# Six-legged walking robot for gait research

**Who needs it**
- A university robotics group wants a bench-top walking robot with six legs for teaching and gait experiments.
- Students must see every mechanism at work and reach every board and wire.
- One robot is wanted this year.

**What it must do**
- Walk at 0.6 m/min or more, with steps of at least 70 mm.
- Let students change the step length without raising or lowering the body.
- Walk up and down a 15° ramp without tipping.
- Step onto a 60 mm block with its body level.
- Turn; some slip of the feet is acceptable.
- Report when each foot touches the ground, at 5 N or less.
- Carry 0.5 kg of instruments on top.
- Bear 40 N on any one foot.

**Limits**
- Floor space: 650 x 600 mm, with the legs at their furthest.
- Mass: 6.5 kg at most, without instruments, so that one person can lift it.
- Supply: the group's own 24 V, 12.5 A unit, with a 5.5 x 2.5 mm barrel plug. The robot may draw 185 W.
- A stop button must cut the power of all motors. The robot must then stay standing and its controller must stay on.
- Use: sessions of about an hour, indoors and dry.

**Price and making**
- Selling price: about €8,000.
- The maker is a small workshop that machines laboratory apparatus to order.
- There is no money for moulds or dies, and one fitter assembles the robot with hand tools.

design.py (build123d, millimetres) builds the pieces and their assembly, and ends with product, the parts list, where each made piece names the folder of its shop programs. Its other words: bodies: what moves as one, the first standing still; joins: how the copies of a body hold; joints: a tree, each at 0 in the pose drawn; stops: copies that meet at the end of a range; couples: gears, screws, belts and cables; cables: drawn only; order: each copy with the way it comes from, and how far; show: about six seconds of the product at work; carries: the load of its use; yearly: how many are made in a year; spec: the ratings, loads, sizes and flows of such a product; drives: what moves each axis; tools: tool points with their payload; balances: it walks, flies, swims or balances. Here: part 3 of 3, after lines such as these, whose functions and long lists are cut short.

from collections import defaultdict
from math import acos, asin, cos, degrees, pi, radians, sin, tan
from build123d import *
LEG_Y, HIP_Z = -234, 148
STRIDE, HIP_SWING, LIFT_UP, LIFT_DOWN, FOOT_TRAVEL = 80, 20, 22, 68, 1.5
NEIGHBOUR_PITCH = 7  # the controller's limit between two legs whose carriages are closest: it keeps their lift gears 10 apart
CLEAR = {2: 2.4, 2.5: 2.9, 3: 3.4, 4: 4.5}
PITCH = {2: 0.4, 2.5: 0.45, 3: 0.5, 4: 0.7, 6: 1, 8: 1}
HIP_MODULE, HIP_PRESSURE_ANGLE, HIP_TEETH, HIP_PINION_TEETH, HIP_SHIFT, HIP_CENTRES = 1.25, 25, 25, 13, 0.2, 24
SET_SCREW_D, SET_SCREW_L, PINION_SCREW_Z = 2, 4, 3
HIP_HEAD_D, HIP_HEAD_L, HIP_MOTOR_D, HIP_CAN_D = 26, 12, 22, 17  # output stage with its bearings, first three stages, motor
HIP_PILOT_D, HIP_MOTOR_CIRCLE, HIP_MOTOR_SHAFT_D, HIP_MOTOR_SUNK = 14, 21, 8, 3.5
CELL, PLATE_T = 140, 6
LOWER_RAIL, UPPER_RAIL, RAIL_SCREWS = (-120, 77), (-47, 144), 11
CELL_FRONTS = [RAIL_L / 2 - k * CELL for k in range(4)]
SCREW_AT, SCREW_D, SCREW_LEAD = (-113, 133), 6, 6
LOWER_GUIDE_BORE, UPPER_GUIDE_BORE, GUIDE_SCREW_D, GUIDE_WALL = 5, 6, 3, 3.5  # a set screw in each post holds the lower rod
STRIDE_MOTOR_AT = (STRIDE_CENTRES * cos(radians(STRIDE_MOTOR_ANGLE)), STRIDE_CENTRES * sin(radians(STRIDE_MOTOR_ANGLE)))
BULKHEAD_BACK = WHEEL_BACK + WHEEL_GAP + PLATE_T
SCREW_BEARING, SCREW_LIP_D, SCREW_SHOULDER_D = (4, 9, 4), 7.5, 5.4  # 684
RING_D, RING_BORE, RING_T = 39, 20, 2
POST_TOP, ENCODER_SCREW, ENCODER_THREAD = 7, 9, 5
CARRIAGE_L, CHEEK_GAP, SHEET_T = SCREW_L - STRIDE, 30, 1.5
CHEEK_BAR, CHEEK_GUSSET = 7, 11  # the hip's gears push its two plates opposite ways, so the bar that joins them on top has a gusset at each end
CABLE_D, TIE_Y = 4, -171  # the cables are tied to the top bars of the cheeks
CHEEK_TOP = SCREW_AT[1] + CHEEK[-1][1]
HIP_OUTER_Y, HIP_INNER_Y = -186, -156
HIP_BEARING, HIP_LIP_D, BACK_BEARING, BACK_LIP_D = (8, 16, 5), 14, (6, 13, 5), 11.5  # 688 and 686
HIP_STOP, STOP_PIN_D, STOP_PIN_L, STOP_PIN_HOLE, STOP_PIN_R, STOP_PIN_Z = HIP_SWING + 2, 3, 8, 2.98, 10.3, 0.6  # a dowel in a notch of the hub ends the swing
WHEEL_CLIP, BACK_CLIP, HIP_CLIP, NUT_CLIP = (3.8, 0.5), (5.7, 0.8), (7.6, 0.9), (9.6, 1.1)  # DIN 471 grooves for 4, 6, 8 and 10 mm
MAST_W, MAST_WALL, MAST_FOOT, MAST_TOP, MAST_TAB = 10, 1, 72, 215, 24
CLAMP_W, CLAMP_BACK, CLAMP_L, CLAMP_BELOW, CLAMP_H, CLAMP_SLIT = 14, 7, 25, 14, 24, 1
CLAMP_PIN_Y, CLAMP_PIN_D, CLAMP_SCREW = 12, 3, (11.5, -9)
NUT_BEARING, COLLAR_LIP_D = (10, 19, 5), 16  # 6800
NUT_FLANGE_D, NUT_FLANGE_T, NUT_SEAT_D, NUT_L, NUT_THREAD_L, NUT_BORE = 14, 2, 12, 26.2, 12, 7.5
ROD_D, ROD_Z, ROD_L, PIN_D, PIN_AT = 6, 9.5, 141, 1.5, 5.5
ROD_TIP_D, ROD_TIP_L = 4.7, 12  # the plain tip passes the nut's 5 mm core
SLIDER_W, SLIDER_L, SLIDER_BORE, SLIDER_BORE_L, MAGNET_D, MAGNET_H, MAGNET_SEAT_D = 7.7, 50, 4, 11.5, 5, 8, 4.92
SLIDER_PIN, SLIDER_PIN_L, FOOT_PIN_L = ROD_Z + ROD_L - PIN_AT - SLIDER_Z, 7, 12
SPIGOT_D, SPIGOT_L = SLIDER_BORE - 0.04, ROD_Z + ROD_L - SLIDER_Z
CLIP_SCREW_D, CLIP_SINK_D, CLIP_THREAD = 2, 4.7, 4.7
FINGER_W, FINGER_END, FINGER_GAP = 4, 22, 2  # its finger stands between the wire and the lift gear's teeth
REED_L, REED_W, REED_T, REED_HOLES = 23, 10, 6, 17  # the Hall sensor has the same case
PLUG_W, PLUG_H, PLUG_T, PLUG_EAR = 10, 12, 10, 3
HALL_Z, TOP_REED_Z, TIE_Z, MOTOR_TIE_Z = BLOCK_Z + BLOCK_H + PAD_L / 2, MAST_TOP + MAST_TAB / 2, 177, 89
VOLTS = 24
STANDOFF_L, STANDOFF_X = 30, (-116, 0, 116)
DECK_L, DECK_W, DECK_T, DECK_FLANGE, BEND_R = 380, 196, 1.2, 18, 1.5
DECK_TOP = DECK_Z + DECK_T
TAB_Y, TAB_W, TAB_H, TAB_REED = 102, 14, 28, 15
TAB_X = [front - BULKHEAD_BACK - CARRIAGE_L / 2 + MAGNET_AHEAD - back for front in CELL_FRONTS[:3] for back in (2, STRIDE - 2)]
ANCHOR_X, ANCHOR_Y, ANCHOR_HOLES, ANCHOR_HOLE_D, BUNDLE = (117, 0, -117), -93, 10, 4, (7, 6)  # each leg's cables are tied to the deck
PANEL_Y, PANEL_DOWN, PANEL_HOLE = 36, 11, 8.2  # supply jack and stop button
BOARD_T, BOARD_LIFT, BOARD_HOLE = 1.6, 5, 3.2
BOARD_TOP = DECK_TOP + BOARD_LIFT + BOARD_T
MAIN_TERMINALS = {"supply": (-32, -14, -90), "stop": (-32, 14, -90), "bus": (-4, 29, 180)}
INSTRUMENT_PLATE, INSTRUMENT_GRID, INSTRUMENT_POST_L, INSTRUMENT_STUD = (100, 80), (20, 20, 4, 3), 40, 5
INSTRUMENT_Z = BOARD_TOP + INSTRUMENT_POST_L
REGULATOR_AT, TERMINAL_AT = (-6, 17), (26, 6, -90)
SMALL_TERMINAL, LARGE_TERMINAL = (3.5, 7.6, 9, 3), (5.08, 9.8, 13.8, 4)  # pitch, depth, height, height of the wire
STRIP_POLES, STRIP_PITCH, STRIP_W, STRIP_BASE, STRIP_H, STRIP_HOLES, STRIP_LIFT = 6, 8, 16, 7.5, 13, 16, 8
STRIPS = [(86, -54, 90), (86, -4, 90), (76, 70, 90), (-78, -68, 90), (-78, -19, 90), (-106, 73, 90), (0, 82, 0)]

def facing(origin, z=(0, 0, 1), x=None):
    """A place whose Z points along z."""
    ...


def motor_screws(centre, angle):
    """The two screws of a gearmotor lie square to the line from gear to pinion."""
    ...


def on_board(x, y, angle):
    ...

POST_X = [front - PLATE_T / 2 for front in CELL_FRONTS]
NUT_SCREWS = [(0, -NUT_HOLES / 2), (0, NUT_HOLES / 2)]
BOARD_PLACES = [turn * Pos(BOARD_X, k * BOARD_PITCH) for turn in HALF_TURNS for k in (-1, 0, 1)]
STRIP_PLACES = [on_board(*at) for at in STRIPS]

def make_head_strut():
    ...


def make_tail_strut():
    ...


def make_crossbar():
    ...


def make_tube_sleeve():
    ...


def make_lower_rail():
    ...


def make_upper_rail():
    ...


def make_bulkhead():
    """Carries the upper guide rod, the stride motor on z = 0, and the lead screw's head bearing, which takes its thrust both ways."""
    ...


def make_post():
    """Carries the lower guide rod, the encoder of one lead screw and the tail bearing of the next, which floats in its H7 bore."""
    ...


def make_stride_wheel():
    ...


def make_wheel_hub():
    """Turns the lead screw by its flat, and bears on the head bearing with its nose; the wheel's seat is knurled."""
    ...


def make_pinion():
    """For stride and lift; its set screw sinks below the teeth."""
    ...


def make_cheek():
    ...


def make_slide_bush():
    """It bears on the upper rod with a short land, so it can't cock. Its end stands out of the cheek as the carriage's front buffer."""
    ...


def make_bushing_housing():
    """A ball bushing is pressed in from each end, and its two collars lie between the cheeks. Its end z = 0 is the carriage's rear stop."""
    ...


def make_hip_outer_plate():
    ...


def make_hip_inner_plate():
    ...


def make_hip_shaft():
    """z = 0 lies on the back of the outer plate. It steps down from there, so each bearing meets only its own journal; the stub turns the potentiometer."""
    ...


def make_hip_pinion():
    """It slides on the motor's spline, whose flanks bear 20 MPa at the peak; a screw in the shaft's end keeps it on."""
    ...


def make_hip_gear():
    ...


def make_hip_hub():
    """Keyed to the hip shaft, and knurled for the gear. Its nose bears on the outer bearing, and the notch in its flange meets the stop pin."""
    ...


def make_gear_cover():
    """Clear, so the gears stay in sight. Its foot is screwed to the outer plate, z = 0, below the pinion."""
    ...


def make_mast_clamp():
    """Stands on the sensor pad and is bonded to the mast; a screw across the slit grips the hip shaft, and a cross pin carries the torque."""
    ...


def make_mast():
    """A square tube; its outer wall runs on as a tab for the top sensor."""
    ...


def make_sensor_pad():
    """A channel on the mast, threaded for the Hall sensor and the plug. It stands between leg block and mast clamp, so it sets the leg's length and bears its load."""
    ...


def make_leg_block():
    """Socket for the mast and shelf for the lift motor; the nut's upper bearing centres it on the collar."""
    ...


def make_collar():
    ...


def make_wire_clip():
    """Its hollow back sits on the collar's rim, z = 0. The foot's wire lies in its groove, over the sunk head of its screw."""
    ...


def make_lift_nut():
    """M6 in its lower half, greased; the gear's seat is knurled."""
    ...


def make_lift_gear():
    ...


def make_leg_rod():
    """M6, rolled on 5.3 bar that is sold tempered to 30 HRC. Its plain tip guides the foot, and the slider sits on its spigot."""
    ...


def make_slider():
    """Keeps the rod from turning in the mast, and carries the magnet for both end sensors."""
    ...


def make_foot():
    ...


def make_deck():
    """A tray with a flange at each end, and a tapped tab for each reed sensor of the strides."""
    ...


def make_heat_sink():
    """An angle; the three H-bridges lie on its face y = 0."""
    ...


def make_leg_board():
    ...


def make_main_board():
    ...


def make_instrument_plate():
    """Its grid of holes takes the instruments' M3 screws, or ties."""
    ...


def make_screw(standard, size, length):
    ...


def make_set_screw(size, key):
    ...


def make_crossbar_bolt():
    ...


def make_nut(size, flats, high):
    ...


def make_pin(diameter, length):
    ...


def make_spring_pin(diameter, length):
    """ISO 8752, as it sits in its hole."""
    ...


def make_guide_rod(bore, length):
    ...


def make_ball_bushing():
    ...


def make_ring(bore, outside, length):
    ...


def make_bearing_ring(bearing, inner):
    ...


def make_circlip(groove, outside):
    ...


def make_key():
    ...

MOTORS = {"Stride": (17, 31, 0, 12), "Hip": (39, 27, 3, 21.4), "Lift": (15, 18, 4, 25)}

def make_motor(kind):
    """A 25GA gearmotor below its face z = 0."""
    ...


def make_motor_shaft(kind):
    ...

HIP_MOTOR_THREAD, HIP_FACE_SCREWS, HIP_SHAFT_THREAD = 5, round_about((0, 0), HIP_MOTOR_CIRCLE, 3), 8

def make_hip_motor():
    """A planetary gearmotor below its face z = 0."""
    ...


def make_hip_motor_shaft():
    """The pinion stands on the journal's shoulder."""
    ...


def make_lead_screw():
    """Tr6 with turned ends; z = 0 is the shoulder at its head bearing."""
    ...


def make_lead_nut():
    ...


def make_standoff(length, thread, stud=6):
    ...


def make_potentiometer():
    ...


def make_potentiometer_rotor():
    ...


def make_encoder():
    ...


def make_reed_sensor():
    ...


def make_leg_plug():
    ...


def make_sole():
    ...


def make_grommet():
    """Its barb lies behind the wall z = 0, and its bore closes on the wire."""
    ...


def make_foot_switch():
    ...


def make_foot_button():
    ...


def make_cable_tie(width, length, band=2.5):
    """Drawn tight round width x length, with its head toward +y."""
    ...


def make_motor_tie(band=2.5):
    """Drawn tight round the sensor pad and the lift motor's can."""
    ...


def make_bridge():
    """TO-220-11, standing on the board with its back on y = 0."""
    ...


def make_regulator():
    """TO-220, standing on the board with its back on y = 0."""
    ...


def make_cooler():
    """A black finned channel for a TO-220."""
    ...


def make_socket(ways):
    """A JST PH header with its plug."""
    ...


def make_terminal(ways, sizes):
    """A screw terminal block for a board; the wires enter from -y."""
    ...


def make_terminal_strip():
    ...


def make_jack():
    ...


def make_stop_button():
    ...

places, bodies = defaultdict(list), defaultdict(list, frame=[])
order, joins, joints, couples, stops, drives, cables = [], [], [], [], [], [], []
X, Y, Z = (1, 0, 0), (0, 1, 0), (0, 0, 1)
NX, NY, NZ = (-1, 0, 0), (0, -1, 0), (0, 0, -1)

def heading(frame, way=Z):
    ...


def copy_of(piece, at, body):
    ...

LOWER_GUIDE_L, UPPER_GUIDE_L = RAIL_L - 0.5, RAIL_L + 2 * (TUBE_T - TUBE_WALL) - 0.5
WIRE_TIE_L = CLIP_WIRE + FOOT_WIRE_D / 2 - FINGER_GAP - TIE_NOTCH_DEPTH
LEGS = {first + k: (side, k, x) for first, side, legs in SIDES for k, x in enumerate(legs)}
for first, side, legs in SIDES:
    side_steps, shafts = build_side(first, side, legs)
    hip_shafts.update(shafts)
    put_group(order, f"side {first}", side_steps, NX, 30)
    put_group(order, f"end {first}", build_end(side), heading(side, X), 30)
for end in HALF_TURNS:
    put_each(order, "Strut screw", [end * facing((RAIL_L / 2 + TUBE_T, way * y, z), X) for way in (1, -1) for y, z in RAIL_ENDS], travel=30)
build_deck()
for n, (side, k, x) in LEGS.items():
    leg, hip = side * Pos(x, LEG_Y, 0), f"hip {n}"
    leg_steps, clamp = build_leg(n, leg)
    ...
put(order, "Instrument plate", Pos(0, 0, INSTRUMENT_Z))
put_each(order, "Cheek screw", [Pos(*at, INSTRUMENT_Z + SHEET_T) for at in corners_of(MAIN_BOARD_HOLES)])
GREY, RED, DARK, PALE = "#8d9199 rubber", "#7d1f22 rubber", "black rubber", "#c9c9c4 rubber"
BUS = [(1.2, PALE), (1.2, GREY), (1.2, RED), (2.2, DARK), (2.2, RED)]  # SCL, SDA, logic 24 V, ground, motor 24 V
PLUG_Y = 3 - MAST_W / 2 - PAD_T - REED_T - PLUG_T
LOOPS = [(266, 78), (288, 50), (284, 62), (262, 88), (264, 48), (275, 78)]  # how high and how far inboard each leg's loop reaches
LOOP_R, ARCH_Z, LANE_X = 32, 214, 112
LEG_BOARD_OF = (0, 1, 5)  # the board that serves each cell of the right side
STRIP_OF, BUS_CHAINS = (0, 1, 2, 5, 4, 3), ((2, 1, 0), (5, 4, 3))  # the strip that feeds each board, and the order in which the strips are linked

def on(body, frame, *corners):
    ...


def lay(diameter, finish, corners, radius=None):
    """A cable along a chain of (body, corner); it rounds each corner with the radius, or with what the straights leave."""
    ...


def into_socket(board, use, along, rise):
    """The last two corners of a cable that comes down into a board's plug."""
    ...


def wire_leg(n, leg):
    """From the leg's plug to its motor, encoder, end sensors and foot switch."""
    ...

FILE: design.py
def wire_carriage(n, side, k, x):
    """The leg's loop and the hip's two leads are tied to the cheeks, arch to a tie on the deck, and go on to the leg's board."""
    hip, stride, leg, board = f"hip {n}", f"stride {n}", side * Pos(x, LEG_Y, 0), side * BOARD_PLACES[LEG_BOARD_OF[k]]
    bar, low, mast, (top, wide) = (CHEEK_GAP + CABLE_D) / 2 + SHEET_T, CHEEK_TOP - CHEEK_BAR + CABLE_D / 2, -(MAST_W + CABLE_D) / 2, LOOPS[n - 1]

    def to_board(way, lift, shift, high, use, along):
        """From the tie on the rear (-1) or the front cheek (1) on; lift, shift and high place the cable within the ties."""
        at, z, socket = ANCHOR_X[k] + shift, DECK_TOP + high, into_socket(board, use, along, 26)
        arch = on(stride, side, (x + way * bar, TIE_Y - 15, low + lift), (x + way * bar, TIE_Y + 15, low + lift), (x + way * bar, TIE_Y + 17, ARCH_Z + lift))
        run = [(at, ANCHOR_Y - 26, ARCH_Z + lift), (at, ANCHOR_Y - 24, z)]
        if k == 1:
            run += [(at, -56, z), (26 + shift, -46, ARCH_Z - 7), (86, -29 - shift, ARCH_Z - 9)]
        else:
            aside, turn = at + (1.5 if k == 0 else -1.5), -31 if k == 0 else -50
            run += [(at, ANCHOR_Y + 10, z), (aside, turn, DECK_TOP + 7), (aside, turn, socket[0][1].Z)]
        return arch + on("frame", side, *run) + socket

    for diameter, finish, shift, lift, in_tie, along in ((2, RED, 2, 3, (-0.5, 4.9), -8), (CABLE_D, GREY, -1, 0, (-1.5, 2), 2)):
        loop = on(hip, leg, (shift, PLUG_Y, HALL_Z + PLUG_H / 2), (shift, PLUG_Y, HIP_Z - 12), (shift, mast, TIE_Z - 14), (shift, mast, TIE_Z + 14), (shift, -17, MAST_TOP + 18), (shift, -2, top),
                  (shift, wide, top), (shift - bar / 2, wide + 2, top - 44))
        through = lay(diameter, finish, loop + on(stride, side, (x - bar, TIE_Y - 22 + lift, 192)) + to_board(-1, lift, *in_tie, "leg", along), LOOP_R)
    body, at, way = [stop for stop in through if stop[0] == hip][-1]
    order.append({"put": [copy_of("Loop tie", facing(at, way, Vector(way).cross(Vector(heading(side, NX)))) * Pos(0, 1), body)], "in_place": "tied"})
    cap, pot, out = HIP_OUTER_Y - HIP_MOTOR_SUNK + sum(MOTORS["Hip"][:3]) - 2, HIP_INNER_Y + PLATE_T + 9, CHEEK_GAP / 2 + 9
    motor = [(x, cap, HIP_Z - HIP_CENTRES + HIP_CAN_D / 2 - 0.5), (x, cap, CHEEK_TOP + 14), (x + bar, TIE_Y - 16, CHEEK_TOP + 24)]
    wiper = [(x + 5, pot, HIP_Z - 5), (x + 5, pot + 9, HIP_Z - 5), (x + out - 3, pot + 6, HIP_Z - 8), (x + out + 3, pot - 10, 124), (x + out + 3, pot - 6, 92), (x + out, TIE_Y - 10, 96)]
    for diameter, finish, corners, lift, in_tie, along in ((3, DARK, motor, 0, (2, 1.5), -3), (2, GREY, wiper, 3, (2, 4), 4)):
        lay(diameter, finish, on(stride, side, *corners) + to_board(1, lift, *in_tie, "hip", along), 5 * diameter)


def wire_stride(side, k):
    """Motor and encoder come up through the deck; the two reed sensors come over its edge."""
    board, way = side * BOARD_PLACES[LEG_BOARD_OF[k]], 1 if k < 2 else -1
    end, y, z = CELL_FRONTS[k] - BULKHEAD_BACK - sum(MOTORS["Stride"][:3]), SCREW_AT[0] + STRIDE_MOTOR_AT[0] + 7, SCREW_AT[1] + STRIDE_MOTOR_AT[1]
    lane, inboard, under, eye = way * LANE_X, -26, UPPER_RAIL[1] + 14, SCREW_AT[1] + POST_TOP + 3
    motor = [(end, y, z), (end - 14, y, z), (end - 14, inboard, z), (lane, inboard, under), (lane, inboard, DECK_TOP + 22)]
    encoder = [(POST_X[k], SCREW_AT[0] + ENCODER_SCREW + 4, eye), (POST_X[k], -88, eye), (POST_X[k], -76, under), (POST_X[k], inboard, under), (lane - way * 5, inboard, under), (lane - way * 5, inboard, DECK_TOP + 24)]
    leads = [(2, RED, motor, -8), (2, GREY, encoder, -2)]
    edge, top, beside = -TAB_Y - REED_T / 2, DECK_TOP - TAB_REED + REED_L / 2, lane + way * 6
    for x, along in zip(TAB_X[2 * k:], (4, 7)):
        run = [(beside, edge, DECK_TOP + along + 5)] + [(beside, inboard, DECK_TOP + along)] * (k == 1)
        leads.append((1.5, DARK, [(x, edge, top), (x, edge, DECK_TOP + along + 5), *run], along))
    for diameter, finish, corners, along in leads:
        over = into_socket(board, "stride", along, 13)
        lay(diameter, finish, on("frame", side, *corners) + [("frame", over[0][1] - Vector(heading(board, X)) * 15)] + over, 5 * diameter)


def strip_pole(strip, k, way, out):
    """Two corners of a wire that leaves a strip's pole k."""
    at, z = ((STRIP_POLES - 1) / 2 - k) * STRIP_PITCH, DECK_TOP + STRIP_LIFT + 3.5
    return on("frame", STRIP_PLACES[strip], (at, way * (STRIP_W / 2 - 3), z), (at, way * (STRIP_W / 2 + out), z))


def terminal_pole(place, sizes, ways, k, out):
    """Two corners of a wire that enters a terminal block's pole k."""
    pitch, depth, _, wire = sizes
    return on("frame", place * Pos((k - (ways - 1) / 2) * pitch, -depth / 2, BOARD_TOP + wire), (0, -out, 0), (0, 2, 0))


def wire_deck():
    """The bus goes from the main board to the last strip, from strip to strip, and from each strip to its leg board."""
    hub = len(STRIPS) - 1
    for k, (diameter, finish) in enumerate(BUS):
        lay(diameter, finish, strip_pole(hub, k, -1, 10) + terminal_pole(on_board(*MAIN_TERMINALS["bus"]), LARGE_TERMINAL, len(BUS), k, 10))
        for way, chain in zip((1, -1), BUS_CHAINS):
            lane = 52 + 2 * k
            inner = lambda strip: strip_pole(strip, k, way, abs(STRIPS[strip][0]) - STRIP_W / 2 - lane)
            start = strip_pole(hub, k, 1, 8 + 2 * k)
            lay(diameter, finish, start + [("frame", Vector(way * lane, start[1][1].Y + 6, start[1][1].Z + k))] + inner(chain[0])[::-1], 8)
            for first, second in zip(chain, chain[1:]):
                lay(diameter, finish, inner(first) + inner(second)[::-1], 12)
        for board, strip in zip(BOARD_PLACES, STRIP_OF):
            over = on("frame", board, (-28, 1 - 2.2 * k, BOARD_TOP + 18), (-4, 1 - 2.2 * k, BOARD_TOP + 17))
            lay(diameter, finish, strip_pole(strip, k, -1 if STRIPS[strip][0] > 0 else 1, 5) + over + terminal_pole(board * on_board(*TERMINAL_AT), SMALL_TERMINAL, len(BUS), k, 11), 12)
    for use, way, length, diameter in (("supply", -1, 13, 2.4), ("stop", 1, 16, 1.5)):
        for k, finish in enumerate((DARK, RED)):
            end, y, z = terminal_pole(on_board(*MAIN_TERMINALS[use]), LARGE_TERMINAL, 2, k, 11), way * PANEL_Y + 1.6 - 3.2 * k, DECK_TOP - PANEL_DOWN
            lay(diameter, finish, on("frame", Pos(), (length - DECK_L / 2, y, z), (-140, y, z), (-90, end[0][1].Y, z), (-62, end[0][1].Y, z)) + end, 10)


for n, (side, k, x) in LEGS.items():
    wire_leg(n, side * Pos(x, LEG_Y, 0))
    wire_carriage(n, side, k, x)
    wire_stride(side, k)
wire_deck()

# Steel screws and nuts get medium threadlocker, and the wheel hubs a retaining compound; the set screws in acetal are held by its grip
SCREWS = {"Motor screw": ("ISO10642", 3, 10), "Cheek screw": ("ISO7380", 3, 8), "Sink screw": ("ISO7380", 3, 8), "Chip screw": ("ISO7380", 3, 5), "Collar screw": ("ISO7380", 3, 12),
          "Rail screw": ("ISO7380", 3, 16), "Nut screw": ("ISO7380", 2.5, 5), "Strut screw": ("ISO7380", 4, 25), "Board screw": ("ISO7380", 3, 5),
          "Hip motor screw": ("ISO10642", 2.5, 6), "Bearing screw": ("ISO7380", 3, 5), "Clip screw": ("ISO10642", CLIP_SCREW_D, 8),
          "Potentiometer screw": ("ISO7045", 2, 6), "Sensor screw": ("ISO7045", 2, 10), "Plug screw": ("ISO7045", 2, 12), "Strip screw": ("ISO7045", 2, 20)}
NYLON_SCREWS = ("Sensor screw", "Plug screw")  # they don't bend the magnets' field


def copies(piece, shape):
    return [place * shape for place in places[piece]]


if __name__ == "__main__":
    screws = {name: copies(name, make_screw(*sizes)) for name, sizes in SCREWS.items()}
    assembly = Compound(children=[
        *copies("Head strut", make_head_strut()),  # Head strut
        *copies("Tail strut", make_tail_strut()),  # Tail strut
        *copies("Crossbar", make_crossbar()),  # Crossbar
        *copies("Tube sleeve", make_tube_sleeve()),  # Tube sleeve
        *copies("Lower rail", make_lower_rail()),  # Lower rail
        *copies("Upper rail", make_upper_rail()),  # Upper rail
        *copies("Bulkhead", make_bulkhead()),  # Bulkhead
        *copies("Post", make_post()),  # Post
        *copies("Stride wheel", make_stride_wheel()),  # Stride wheel
        *copies("Wheel hub", make_wheel_hub()),  # Wheel hub
        *copies("Pinion", make_pinion()),  # Pinion
        *copies("Cheek", make_cheek()),  # Cheek
        *copies("Slide bush", make_slide_bush()),  # Slide bush
        *copies("Bushing housing", make_bushing_housing()),  # Bushing housing
        *copies("Hip outer plate", make_hip_outer_plate()),  # Hip outer plate
        *copies("Hip inner plate", make_hip_inner_plate()),  # Hip inner plate
        *copies("Hip shaft", make_hip_shaft()),  # Hip shaft
        *copies("Hip gear", make_hip_gear()),  # Hip gear
        *copies("Hip pinion", make_hip_pinion()),  # Hip pinion
        *copies("Hip hub", make_hip_hub()),  # Hip hub
        *copies("Gear cover", make_gear_cover()),  # Gear cover
        *copies("Mast clamp", make_mast_clamp()),  # Mast clamp
        *copies("Mast", make_mast()),  # Mast
        *copies("Sensor pad", make_sensor_pad()),  # Sensor pad

        *copies("Leg block", make_leg_block()),  # Leg block
        *copies("Collar", make_collar()),  # Collar
        *copies("Wire clip", make_wire_clip()),  # Wire clip
        *copies("Lift nut", make_lift_nut()),  # Lift nut
        *copies("Lift gear", make_lift_gear()),  # Lift gear
        *copies("Leg rod", make_leg_rod()),  # Leg rod
        *copies("Slider", make_slider()),  # Slider
        *copies("Foot", make_foot()),  # Foot
        *copies("Deck", make_deck()),  # Deck
        *copies("Instrument plate", make_instrument_plate()),  # Instrument plate
        *copies("Heat sink", make_heat_sink()),  # Heat sink
        *copies("Leg board", make_leg_board()),  # Leg board
        *copies("Main board", make_main_board()),  # Main board
        *copies("Stride motor", make_motor("Stride")),  # Stride motor
        *copies("Stride motor shaft", make_motor_shaft("Stride")),  # Stride motor shaft
        *copies("Hip motor", make_hip_motor()),  # Hip motor
        *copies("Hip motor shaft", make_hip_motor_shaft()),  # Hip motor shaft
        *copies("Lift motor", make_motor("Lift")),  # Lift motor
        *copies("Lift motor shaft", make_motor_shaft("Lift")),  # Lift motor shaft
        *copies("Lead screw", make_lead_screw()),  # Lead screw
        *copies("Lead nut", make_lead_nut()),  # Lead nut
        *copies("Lower guide rod", make_guide_rod(LOWER_GUIDE_BORE, LOWER_GUIDE_L)),  # Lower guide rod
        *copies("Upper guide rod", make_guide_rod(UPPER_GUIDE_BORE, UPPER_GUIDE_L)),  # Upper guide rod
        *copies("Ball bushing", make_ball_bushing()),  # Ball bushing
        *copies("Bearing 684 outer ring", make_bearing_ring(SCREW_BEARING, False)),  # Bearing 684 outer ring
        *copies("Bearing 684 inner ring", make_bearing_ring(SCREW_BEARING, True)),  # Bearing 684 inner ring
        *copies("Bearing 686 outer ring", make_bearing_ring(BACK_BEARING, False)),  # Bearing 686 outer ring
        *copies("Bearing 686 inner ring", make_bearing_ring(BACK_BEARING, True)),  # Bearing 686 inner ring
        *copies("Bearing 688 outer ring", make_bearing_ring(HIP_BEARING, False)),  # Bearing 688 outer ring
        *copies("Bearing 688 inner ring", make_bearing_ring(HIP_BEARING, True)),  # Bearing 688 inner ring
        *copies("Bearing 6800 outer ring", make_bearing_ring(NUT_BEARING, False)),  # Bearing 6800 outer ring
        *copies("Bearing 6800 inner ring", make_bearing_ring(NUT_BEARING, True)),  # Bearing 6800 inner ring
        *copies("Magnet ring", make_ring(RING_BORE, RING_D + 0.3, RING_T)),  # Magnet ring
        *copies("Stride encoder", make_encoder()),  # Stride encoder
        *copies("Carriage magnet", make_ring(6.1, 10, 4)),  # Carriage magnet
        *copies("Cheek spacer", make_ring(3, 6, CHEEK_GAP)),  # Cheek spacer
        *copies("Hip key", make_key()),  # Hip key
        *copies("Wheel circlip", make_circlip(WHEEL_CLIP, 6)),  # Wheel circlip
        *copies("Back circlip", make_circlip(BACK_CLIP, 8.2)),  # Back circlip
        *copies("Hip circlip", make_circlip(HIP_CLIP, 10.4)),  # Hip circlip
        *copies("Nut circlip", make_circlip(NUT_CLIP, 12.6)),  # Nut circlip
        *copies("Potentiometer", make_potentiometer()),  # Potentiometer
        *copies("Potentiometer rotor", make_potentiometer_rotor()),  # Potentiometer rotor
        *copies("Stop pin", make_pin(STOP_PIN_D, STOP_PIN_L)),  # Stop pin
        *copies("Hip pin", make_spring_pin(CLAMP_PIN_D, CLAMP_W)),  # Hip pin
        *copies("Slider pin", make_spring_pin(PIN_D, SLIDER_PIN_L)),  # Slider pin
        *copies("Foot pin", make_spring_pin(PIN_D, FOOT_PIN_L)),  # Foot pin
        *copies("Slider magnet", make_pin(MAGNET_D, MAGNET_H)),  # Slider magnet
        *copies("Reed sensor", make_reed_sensor()),  # Reed sensor
        *copies("Hall sensor", make_reed_sensor()),  # Hall sensor
        *copies("Leg plug", make_leg_plug()),  # Leg plug
        *copies("Sole", make_sole()),  # Sole
        *copies("Grommet", make_grommet()),  # Grommet
        *copies("Foot switch", make_foot_switch()),  # Foot switch
        *copies("Foot switch button", make_foot_button()),  # Foot switch button
        *copies("Mast tie", make_cable_tie(MAST_W, MAST_W + CABLE_D)),  # Mast tie
        *copies("Motor tie", make_motor_tie()),  # Motor tie
        *copies("Wire tie", make_cable_tie(WIRE_TIE_L, FINGER_W)),  # Wire tie
        *copies("Carriage tie", make_cable_tie(CHEEK_BAR, SHEET_T + CABLE_D)),  # Carriage tie
        *copies("Deck tie", make_cable_tie(BUNDLE[0], DECK_T + BUNDLE[1])),  # Deck tie
        *copies("Loop tie", make_cable_tie(CABLE_D, CABLE_D + 2, 4.8)),  # Loop tie
        *copies("Deck standoff", make_standoff(STANDOFF_L, 9)),  # Deck standoff
        *copies("Board standoff", make_standoff(BOARD_LIFT, 4)),  # Board standoff
        *copies("Instrument post", make_standoff(INSTRUMENT_POST_L, 9, INSTRUMENT_STUD)),  # Instrument post
        *copies("Strip spacer", make_ring(CLEAR[2], 6, STRIP_LIFT)),  # Strip spacer
        *copies("Bridge", make_bridge()),  # Bridge
        *copies("Regulator", make_regulator()),  # Regulator
        *copies("Cooler", make_cooler()),  # Cooler
        *copies("Ten-way socket", make_socket(10)),  # Ten-way socket
        *copies("Hip socket", make_socket(8)),  # Hip socket
        *copies("Board terminal", make_terminal(5, SMALL_TERMINAL)),  # Board terminal
        *copies("Bus terminal", make_terminal(5, LARGE_TERMINAL)),  # Bus terminal
        *copies("Two-way terminal", make_terminal(2, LARGE_TERMINAL)),  # Two-way terminal
        *copies("Terminal strip", make_terminal_strip()),  # Terminal strip
        *copies("Supply jack", make_jack()),  # Supply jack
        *copies("Stop button", make_stop_button()),  # Stop button
        *copies("Panel nut", make_nut(8, 13, 4)),  # Panel nut
        *copies("Crossbar nut", make_nut(4, 7, 3.2)),  # Crossbar nut
        *copies("Pinion screw", make_set_screw(SET_SCREW_D, 0.9)),  # Pinion screw
        *copies("Guide screw", make_set_screw(GUIDE_SCREW_D, 1.5)),  # Guide screw
        *copies("Hip pinion screw", make_screw("ISO7380-2", 3, 6)),  # Hip pinion screw
        *copies("Sensor nut", make_nut(2, 4, 1.6)),  # Sensor nut
        *copies("Strip nut", make_nut(2, 4, 1.6)),  # Strip nut
        *copies("Standoff nut", make_nut(3, 5.5, 2.4)),  # Standoff nut
        *copies("Crossbar bolt", make_crossbar_bolt()),  # Crossbar bolt
        *screws["Motor screw"],  # Motor screw
        *screws["Hip motor screw"],  # Hip motor screw
        *screws["Clip screw"],  # Clip screw
        *screws["Bearing screw"],  # Bearing screw
        *screws["Cheek screw"],  # Cheek screw
        *screws["Sink screw"],  # Sink screw
        *screws["Board screw"],  # Board screw
        *screws["Chip screw"],  # Chip screw
        *screws["Collar screw"],  # Collar screw
        *screws["Rail screw"],  # Rail screw
        *screws["Nut screw"],  # Nut screw
        *screws["Strut screw"],  # Strut screw
        *screws["Potentiometer screw"],  # Potentiometer screw
        *screws["Sensor screw"],  # Sensor screw
        *screws["Plug screw"],  # Plug screw
        *screws["Strip screw"],  # Strip screw
    ])


def made(name, material, finish, **more):
    return {name: {"folder": name.lower().replace(" ", "_"), "material": material, "finish": finish, **more}}


def bought(name, what, finish, material, grams, **more):
    return {name: {"bought": what, "finish": finish, "material": material, "grams": grams, **more}}


def thread(size, start, end, male=False):
    return {"male": male, "d": size, "pitch": PITCH[size], "from": list(start), "to": list(end)}


def gearmotor(kind, what, grams):
    length = MOTORS[kind][3]
    size, screws, depth, shaft = (2.5, HIP_FACE_SCREWS, HIP_MOTOR_THREAD, 9) if kind == "Hip" else (3, motor_screws((0, 0), 0), 6.5, round(0.09 * (length + 5), 1))
    holes = [thread(size, (*at, 0), (*at, -depth)) for at in screws]
    end = {"threads": [thread(3, (0, 0, length), (0, 0, length - HIP_SHAFT_THREAD))]} if kind == "Hip" else {}
    return {**bought(f"{kind} motor", what, "steel", "steel", grams - shaft, threads=holes), **bought(f"{kind} motor shaft", what, "blackened steel", "steel", shaft, **end)}


def step(swinging, standing):
    """Half a gait cycle: one tripod lifts, swings forward and sets down, while the other pushes."""
    ends = {joint["name"]: joint.get("range") for joint in joints}
    sign = lambda n: 1 if n < 4 else -1
    to_end = lambda n, way: ends[f"stride {n}"][way * sign(n) > 0]
    lifted = lambda share: {name: size for n in swinging for name, size in ((f"lift {n}", share * (LIFT_UP - 1)), (f"foot {n}", -share * FOOT_TRAVEL))}
    pitched = lambda angle: {f"hip {n}": sign(n) * angle for n in swinging}
    return [{"move": {**lifted(1), **pitched(-NEIGHBOUR_PITCH)}, "seconds": 0.8},
            {"move": {**{f"stride {n}": to_end(n, 1) for n in swinging}, **{f"stride {n}": to_end(n, -1) for n in standing}, **pitched(NEIGHBOUR_PITCH)}, "seconds": 1.6},
            {"move": {**lifted(0), **pitched(0)}, "seconds": 0.8}]


ALLOY, SHEET, ACETAL, IVORY, BLACK = "aluminium 6061-T6", "aluminium 5052-H32", "acetal (POM)", "#ecebdc plastic", "black plastic"
SECTION = "aluminium 6063-T6"
LEAD_SCREW = "lead screw Tr6 x 6, hard-anodised aluminium, with turned ends and a dry-running polymer flange nut for 200 N"
TRIPODS = (1, 3, 5), (2, 4, 6)

product = {
    "name": "Six-legged walking robot",
    "yearly": 1,
    "pieces": {
        **{name: entry for piece in ("Head strut", "Tail strut", "Crossbar", "Mast", "Heat sink") for name, entry in made(piece, SECTION, "aluminium").items()},
        **{name: entry for piece in ("Tube sleeve", "Lower rail", "Upper rail", "Bulkhead", "Post", "Bushing housing", "Hip outer plate", "Hip inner plate", "Mast clamp", "Sensor pad", "Leg block")
           for name, entry in made(piece, ALLOY, "aluminium").items()},
        **{name: entry for piece in ("Stride wheel", "Pinion", "Hip pinion", "Hip gear", "Lift gear", "Slide bush") for name, entry in made(piece, ACETAL, IVORY).items()},
        **made("Cheek", SHEET, "aluminium"),
        **made("Deck", SHEET, "aluminium"),
        **made("Instrument plate", SHEET, "aluminium"),
        **made("Hip shaft", "aluminium 7075-T6", "black anodised aluminium"),
        **made("Hip hub", "aluminium 7075-T6", "aluminium"),
        **made("Gear cover", "polycarbonate (PC)", "#dfe8ec plastic"),
        **made("Wheel hub", "aluminium 7075-T6", "aluminium"),
        **made("Collar", ACETAL, BLACK),
        **made("Wire clip", ACETAL, BLACK),
        **made("Foot", ACETAL, BLACK),
        **made("Lift nut", "phosphor bronze", "bronze", threads=[thread(ROD_D, (0, 0, 0), (0, 0, NUT_THREAD_L))]),
        **made("Leg rod", "alloy steel 42CrMo4", "blackened steel", threads=[thread(ROD_D, (0, 0, ROD_L - SPIGOT_L), (0, 0, ROD_TIP_L), True)]),
        **made("Slider", ACETAL, IVORY),
        **made("Leg board", "FR4", "green"),
        **made("Main board", "FR4", "green"),
        **gearmotor("Stride", "DC gear motor 25GA-370 24 V 8 W, 4.4:1, 2300 rpm, stall 0.13 N m, shaft 12 long", 78),
        **gearmotor("Hip", "DC planetary gear motor 26 mm 24 V 4 W, 546:1, 14 rpm, rated 1.9 N m, heavy-duty gearhead 3.5 N m and 4.5 at peak, "
                           "8 mm shaft on a needle and a ball bearing for 450 N radial at 13 mm, spline DIN 5480 W6, with encoder", 140),
        **gearmotor("Lift", "DC gear motor 25GA-310 24 V 2.5 W, 4.4:1, 2200 rpm, stall 0.045 N m, shaft 25 long, with Hall encoder", 55),
        **bought("Lead screw", LEAD_SCREW, "aluminium", "aluminium", 8),
        **bought("Lead nut", LEAD_SCREW, IVORY, "plastic", 1.7, threads=[thread(2.5, (*at, 0), (*at, -4)) for at in NUT_SCREWS]),
        **bought("Lower guide rod", "hollow linear shaft 8 h6 x 5 x 425.5, hardened to 60 HRC and ground", "chrome", "bearing steel 100Cr6", 102),
        **bought("Upper guide rod", "hard-anodised aluminium hollow guide shaft 8 h8 x 6 x 453.5", "chrome", "aluminium", 27),
        **bought("Ball bushing", "compact linear ball bushing LBBR 8, 8 x 15 x 24, sealed, C 490 N, C0 355 N", BLACK, "steel", 7),
        **{f"Bearing {size} {ring} ring": {"bought": f"BEARING {size}"} for size in (684, 686, 688, 6800) for ring in ("outer", "inner")},
        **bought("Magnet ring", "multipole encoder magnet ring 39.3 x 20 x 2, ferrite in rubber", "black rubber", "rubber", 6),
        **bought("Stride encoder", "two-channel Hall encoder head 5 V", "#d98a4a plastic", "plastic", 1),
        **bought("Carriage magnet", "ring magnet 10 x 6 x 4, magnetised across its diameter", "nickel", "NdFeB", 1.5),
        **bought("Cheek spacer", "round spacer M3 x 30, tapped through", "aluminium", "aluminium", 1.8, threads=[thread(3, (0, 0, 0), (0, 0, CHEEK_GAP))]),
        **bought("Hip key", "parallel key DIN 6885 A 2 x 2 x 14", "steel", "steel", 0.4),
        **bought("Wheel circlip", "circlip DIN 471 4 x 0.4", "blackened steel", "spring steel", 0.04, flexible=True),
        **bought("Back circlip", "circlip DIN 471 6 x 0.7", "blackened steel", "spring steel", 0.1, flexible=True),
        **bought("Hip circlip", "circlip DIN 471 8 x 0.8", "blackened steel", "spring steel", 0.2, flexible=True),
        **bought("Nut circlip", "circlip DIN 471 10 x 1", "blackened steel", "spring steel", 0.4, flexible=True),
        **bought("Potentiometer", "hollow-shaft potentiometer 10 k, 4 mm D bore", "#2f5f9e plastic", "plastic", 3),
        **bought("Potentiometer rotor", "hollow-shaft potentiometer 10 k, 4 mm D bore", "white plastic", "plastic", 0.3),
        "Stop pin": {"bought": f"ISO2338 {STOP_PIN_D}x{STOP_PIN_L}"},
        **bought("Hip pin", "slotted spring pin ISO 8752 3 x 14", "blackened steel", "spring steel", 0.5),
        **bought("Slider pin", "slotted spring pin 1.5 x 7", "blackened steel", "spring steel", 0.06),
        **bought("Foot pin", "slotted spring pin ISO 8752 1.5 x 12", "blackened steel", "spring steel", 0.1),
        "Slider magnet": {"bought": "MAGNET 5x8"},
        **bought("Reed sensor", "flange-mount reed sensor 23 x 10 x 6, normally closed, 15 AT, 0.25 A", BLACK, "plastic", 1.8),
        **bought("Hall sensor", "flange-mount Hall switch 23 x 10 x 6, 5 V, either pole, 3.5 mT", BLACK, "plastic", 1.8),
        **bought("Leg plug", "keyed 2 x 5 connector pair with mounting ears, 2 A", BLACK, "plastic", 1.5),
        **bought("Sole", "push-in rubber bumper 16.5 x 2, barbed stem for a 9 mm hole", "black rubber", "rubber", 0.7),
        **bought("Grommet", "push-in strain-relief grommet for a 3 mm hole and a 1.2 mm lead", "black rubber", "rubber", 0.05),
        **bought("Foot switch", "detector switch 6 x 6, 2.5 mm travel, closes at 0.7, 2.5 N, 50 mA", BLACK, "plastic", 0.2),
        **bought("Foot switch button", "detector switch 6 x 6, 2.5 mm travel, closes at 0.7, 2.5 N, 50 mA", "grey plastic", "plastic", 0.05),
        **bought("Mast tie", "cable tie 2.5 x 100", "white plastic", "nylon", 0.2, flexible=True),
        **bought("Motor tie", "cable tie 2.5 x 160", BLACK, "nylon", 0.4, flexible=True),
        **bought("Wire tie", "cable tie 2.5 x 100", BLACK, "nylon", 0.1, flexible=True),
        **bought("Carriage tie", "cable tie 2.5 x 100", "white plastic", "nylon", 0.1, flexible=True),
        **bought("Deck tie", "cable tie 2.5 x 100", "white plastic", "nylon", 0.1, flexible=True),
        **bought("Loop tie", "cable tie 4.8 x 120", "white plastic", "nylon", 0.3, flexible=True),
        **bought("Deck standoff", "hexagon standoff M3 x 30, male and female", "aluminium", "aluminium", 2,
                 threads=[thread(3, (0, 0, 0), (0, 0, -6), True), thread(3, (0, 0, STANDOFF_L), (0, 0, STANDOFF_L - 9))]),
        **bought("Board standoff", "hexagon standoff M3 x 5, male and female", "aluminium", "aluminium", 0.4,
                 threads=[thread(3, (0, 0, 0), (0, 0, -6), True), thread(3, (0, 0, BOARD_LIFT), (0, 0, BOARD_LIFT - 4))]),
        **bought("Instrument post", "hexagon standoff M3 x 40, male and female, stud cut to 5", "aluminium", "aluminium", 2.8,
                 threads=[thread(3, (0, 0, 0), (0, 0, -INSTRUMENT_STUD), True), thread(3, (0, 0, INSTRUMENT_POST_L), (0, 0, INSTRUMENT_POST_L - 9))]),
        **bought("Strip spacer", "nylon spacer 2.4 x 6 x 8", "white plastic", "nylon", 0.2),
        **bought("Bridge", "LMD18200 H-bridge 3 A, TO-220-11", BLACK, "epoxy", 5),
        **bought("Regulator", "L7805 regulator 5 V 1 A, TO-220", BLACK, "epoxy", 2),
        **bought("Cooler", "TO-220 cooler 13 x 9 x 23, 25 K/W", "black paint", "aluminium", 3.5, threads=[thread(3, (0, 0, 18.5), (0, 3.5, 18.5))]),
        **bought("Ten-way socket", "JST PH header and plug, 10 ways, 2 A", "white plastic", "nylon", 1),
        **bought("Hip socket", "JST PH header and plug, 8 ways, 2 A", "white plastic", "nylon", 0.8),
        **bought("Board terminal", "screw terminal block, 5 ways at 3.5 mm, 10 A", "#4f86a8 plastic", "nylon", 2.7),
        **bought("Bus terminal", "screw terminal block, 5 ways at 5.08 mm, 17 A", "#4f86a8 plastic", "nylon", 6.5),
        **bought("Two-way terminal", "screw terminal block, 2 ways at 5.08 mm, 17 A", "#4f86a8 plastic", "nylon", 2.7),
        **bought("Terminal strip", "terminal strip, 6 ways at 8 mm, 10 A", "white plastic", "nylon", 9),
        **bought("Supply jack", "DC panel jack 5.5 x 2.5, 24 V 10 A", "nickel", "brass", 4, threads=[thread(8, (0, 0, 0), (0, 0, -8), True)]),
        **bought("Stop button", "latching stop button, normally closed, 1 A, M8 bush", "red plastic", "plastic", 4, threads=[thread(8, (0, 0, 0), (0, 0, -8), True)]),
        "Panel nut": {"bought": "ISO4035 M8x1"},
        "Pinion screw": {"bought": "ISO4026 M2x4"},
        "Guide screw": {"bought": "ISO4026 M3x4"},
        **bought("Hip pinion screw", "flanged button-head screw ISO 7380-2 M3 x 6", "blackened steel", "steel", 0.6, threads=[thread(3, (0, 0, 0), (0, 0, -6), True)]),
        "Strip nut": {"bought": "ISO4032 M2"},
        "Standoff nut": {"bought": "ISO4032 M3"},
        **bought("Sensor nut", "nylon hexagon nut M2", BLACK, "nylon", 0.02, threads=[thread(2, (0, 0, 0), (0, 0, 1.6))]),
        "Crossbar nut": {"bought": "ISO4032 M4"},
        "Crossbar bolt": {"bought": "ISO4017 M4x40"},
        **{name: {"bought": f"{standard} M{size}x{length}"} for name, (standard, size, length) in SCREWS.items() if name not in NYLON_SCREWS},
        **{name: entry for piece in NYLON_SCREWS for _, size, length in [SCREWS[piece]]
           for name, entry in bought(piece, f"nylon pan-head screw M{size} x {length}", BLACK, "nylon", 0.05, threads=[thread(size, (0, 0, 0), (0, 0, -length), True)]).items()},
    },
    "bodies": dict(bodies),
    "joins": joins,
    "joints": sorted(joints, key=lambda joint: ["stride", "lead screw", "stride motor", "hip", "hip motor", "lift", "lift nut", "lift motor", "foot"].index(joint["name"][:-2])),
    "stops": stops,
    "couples": sorted(couples, key=lambda couple: "motor" in couple["follows"]),
    # Speeds hold at the rated load. Peaks are the limits that each leg board's comparators set, one for each motor
    # So that a foot which catches can't overload its hip, the board holds a stride to 32 N, and to 15 N while its foot switch is open
    "drives": drives,
    "tools": [{"on": "Instrument plate-1", "at": [0, 0, INSTRUMENT_Z + SHEET_T], "payload_kg": 0.5}],
    "carries": [{"on": ["Instrument plate-1"], "newtons": 5}],
    "balances": True,
    # Rails, all from an outside supply of 24 V, 12.5 A at the jack, which can blow every fuse
    #   motor 24 V, 5.9 A with all 18 motors at their limits: 7.5 A fuse and two 8 A relays on the main board, the bus's thick red and black wires, and a 1.5 A fuse on each leg board
    #     the stop relay closes on 3.9 ohms (6.2 A), which charge the leg boards' 1.3 mF; the second relay bridges them once the rail has passed 21 V
    #     the controller reads the rail: if it doesn't rise at a start, or doesn't fall at a stop, it holds all bridges off and reports the fault
    #   logic 24 V, 0.4 A: 1 A fuse, a diode and its own capacitor, then the bus's thin red wire; the stop button's two wires break both relays' coils, which cuts the motor rail only
    #   9 V, 0.05 A on the main board: its converter, for the gait controller; SDA and SCL carry its orders
    #   5 V, 0.05 A on each leg board: its L7805, for the microcontroller, comparators, encoders and potentiometer
    # For each leg, on its own board (LMD18200: 12 to 55 V, 3 A; plugs: 2 A). Each bridge has its own sense resistor, comparator and analogue input
    #   limits: 0.33 A for each motor; a pull-down on each PWM input keeps its motor still while the microcontroller is in reset
    #   lift motor: bridge U1, the red twin of the loop; its encoder, top reed sensor, low Hall sensor and foot switch: the grey eight-core of the loop; both to plug J2
    #   stride motor: bridge U2, a red twin; its encoder, a grey four-core; its two reed sensors, black twins; all to plug J3
    #   hip motor: bridge U3, a black six-core with its encoder; the potentiometer, a grey three-core; both to plug J4
    # The end sensors trip 5 to 11 mm before the stops; from there an axis creeps by its encoder
    # No brakes yet: when the motor rail is cut, the lift's thread locks itself, but stride and hip have only the drag of their gearing, which is too little to rely on; both need brakes that spring shut
    "cables": cables,
    "order": order,
    "show": step(*TRIPODS) + step(*TRIPODS[::-1]),
    "spec": {"grams": 4800,
             "volts": VOLTS, "watts": 185, "loads": [{"on": "Foot-2", "newtons": 40, "way": Z}]},
}
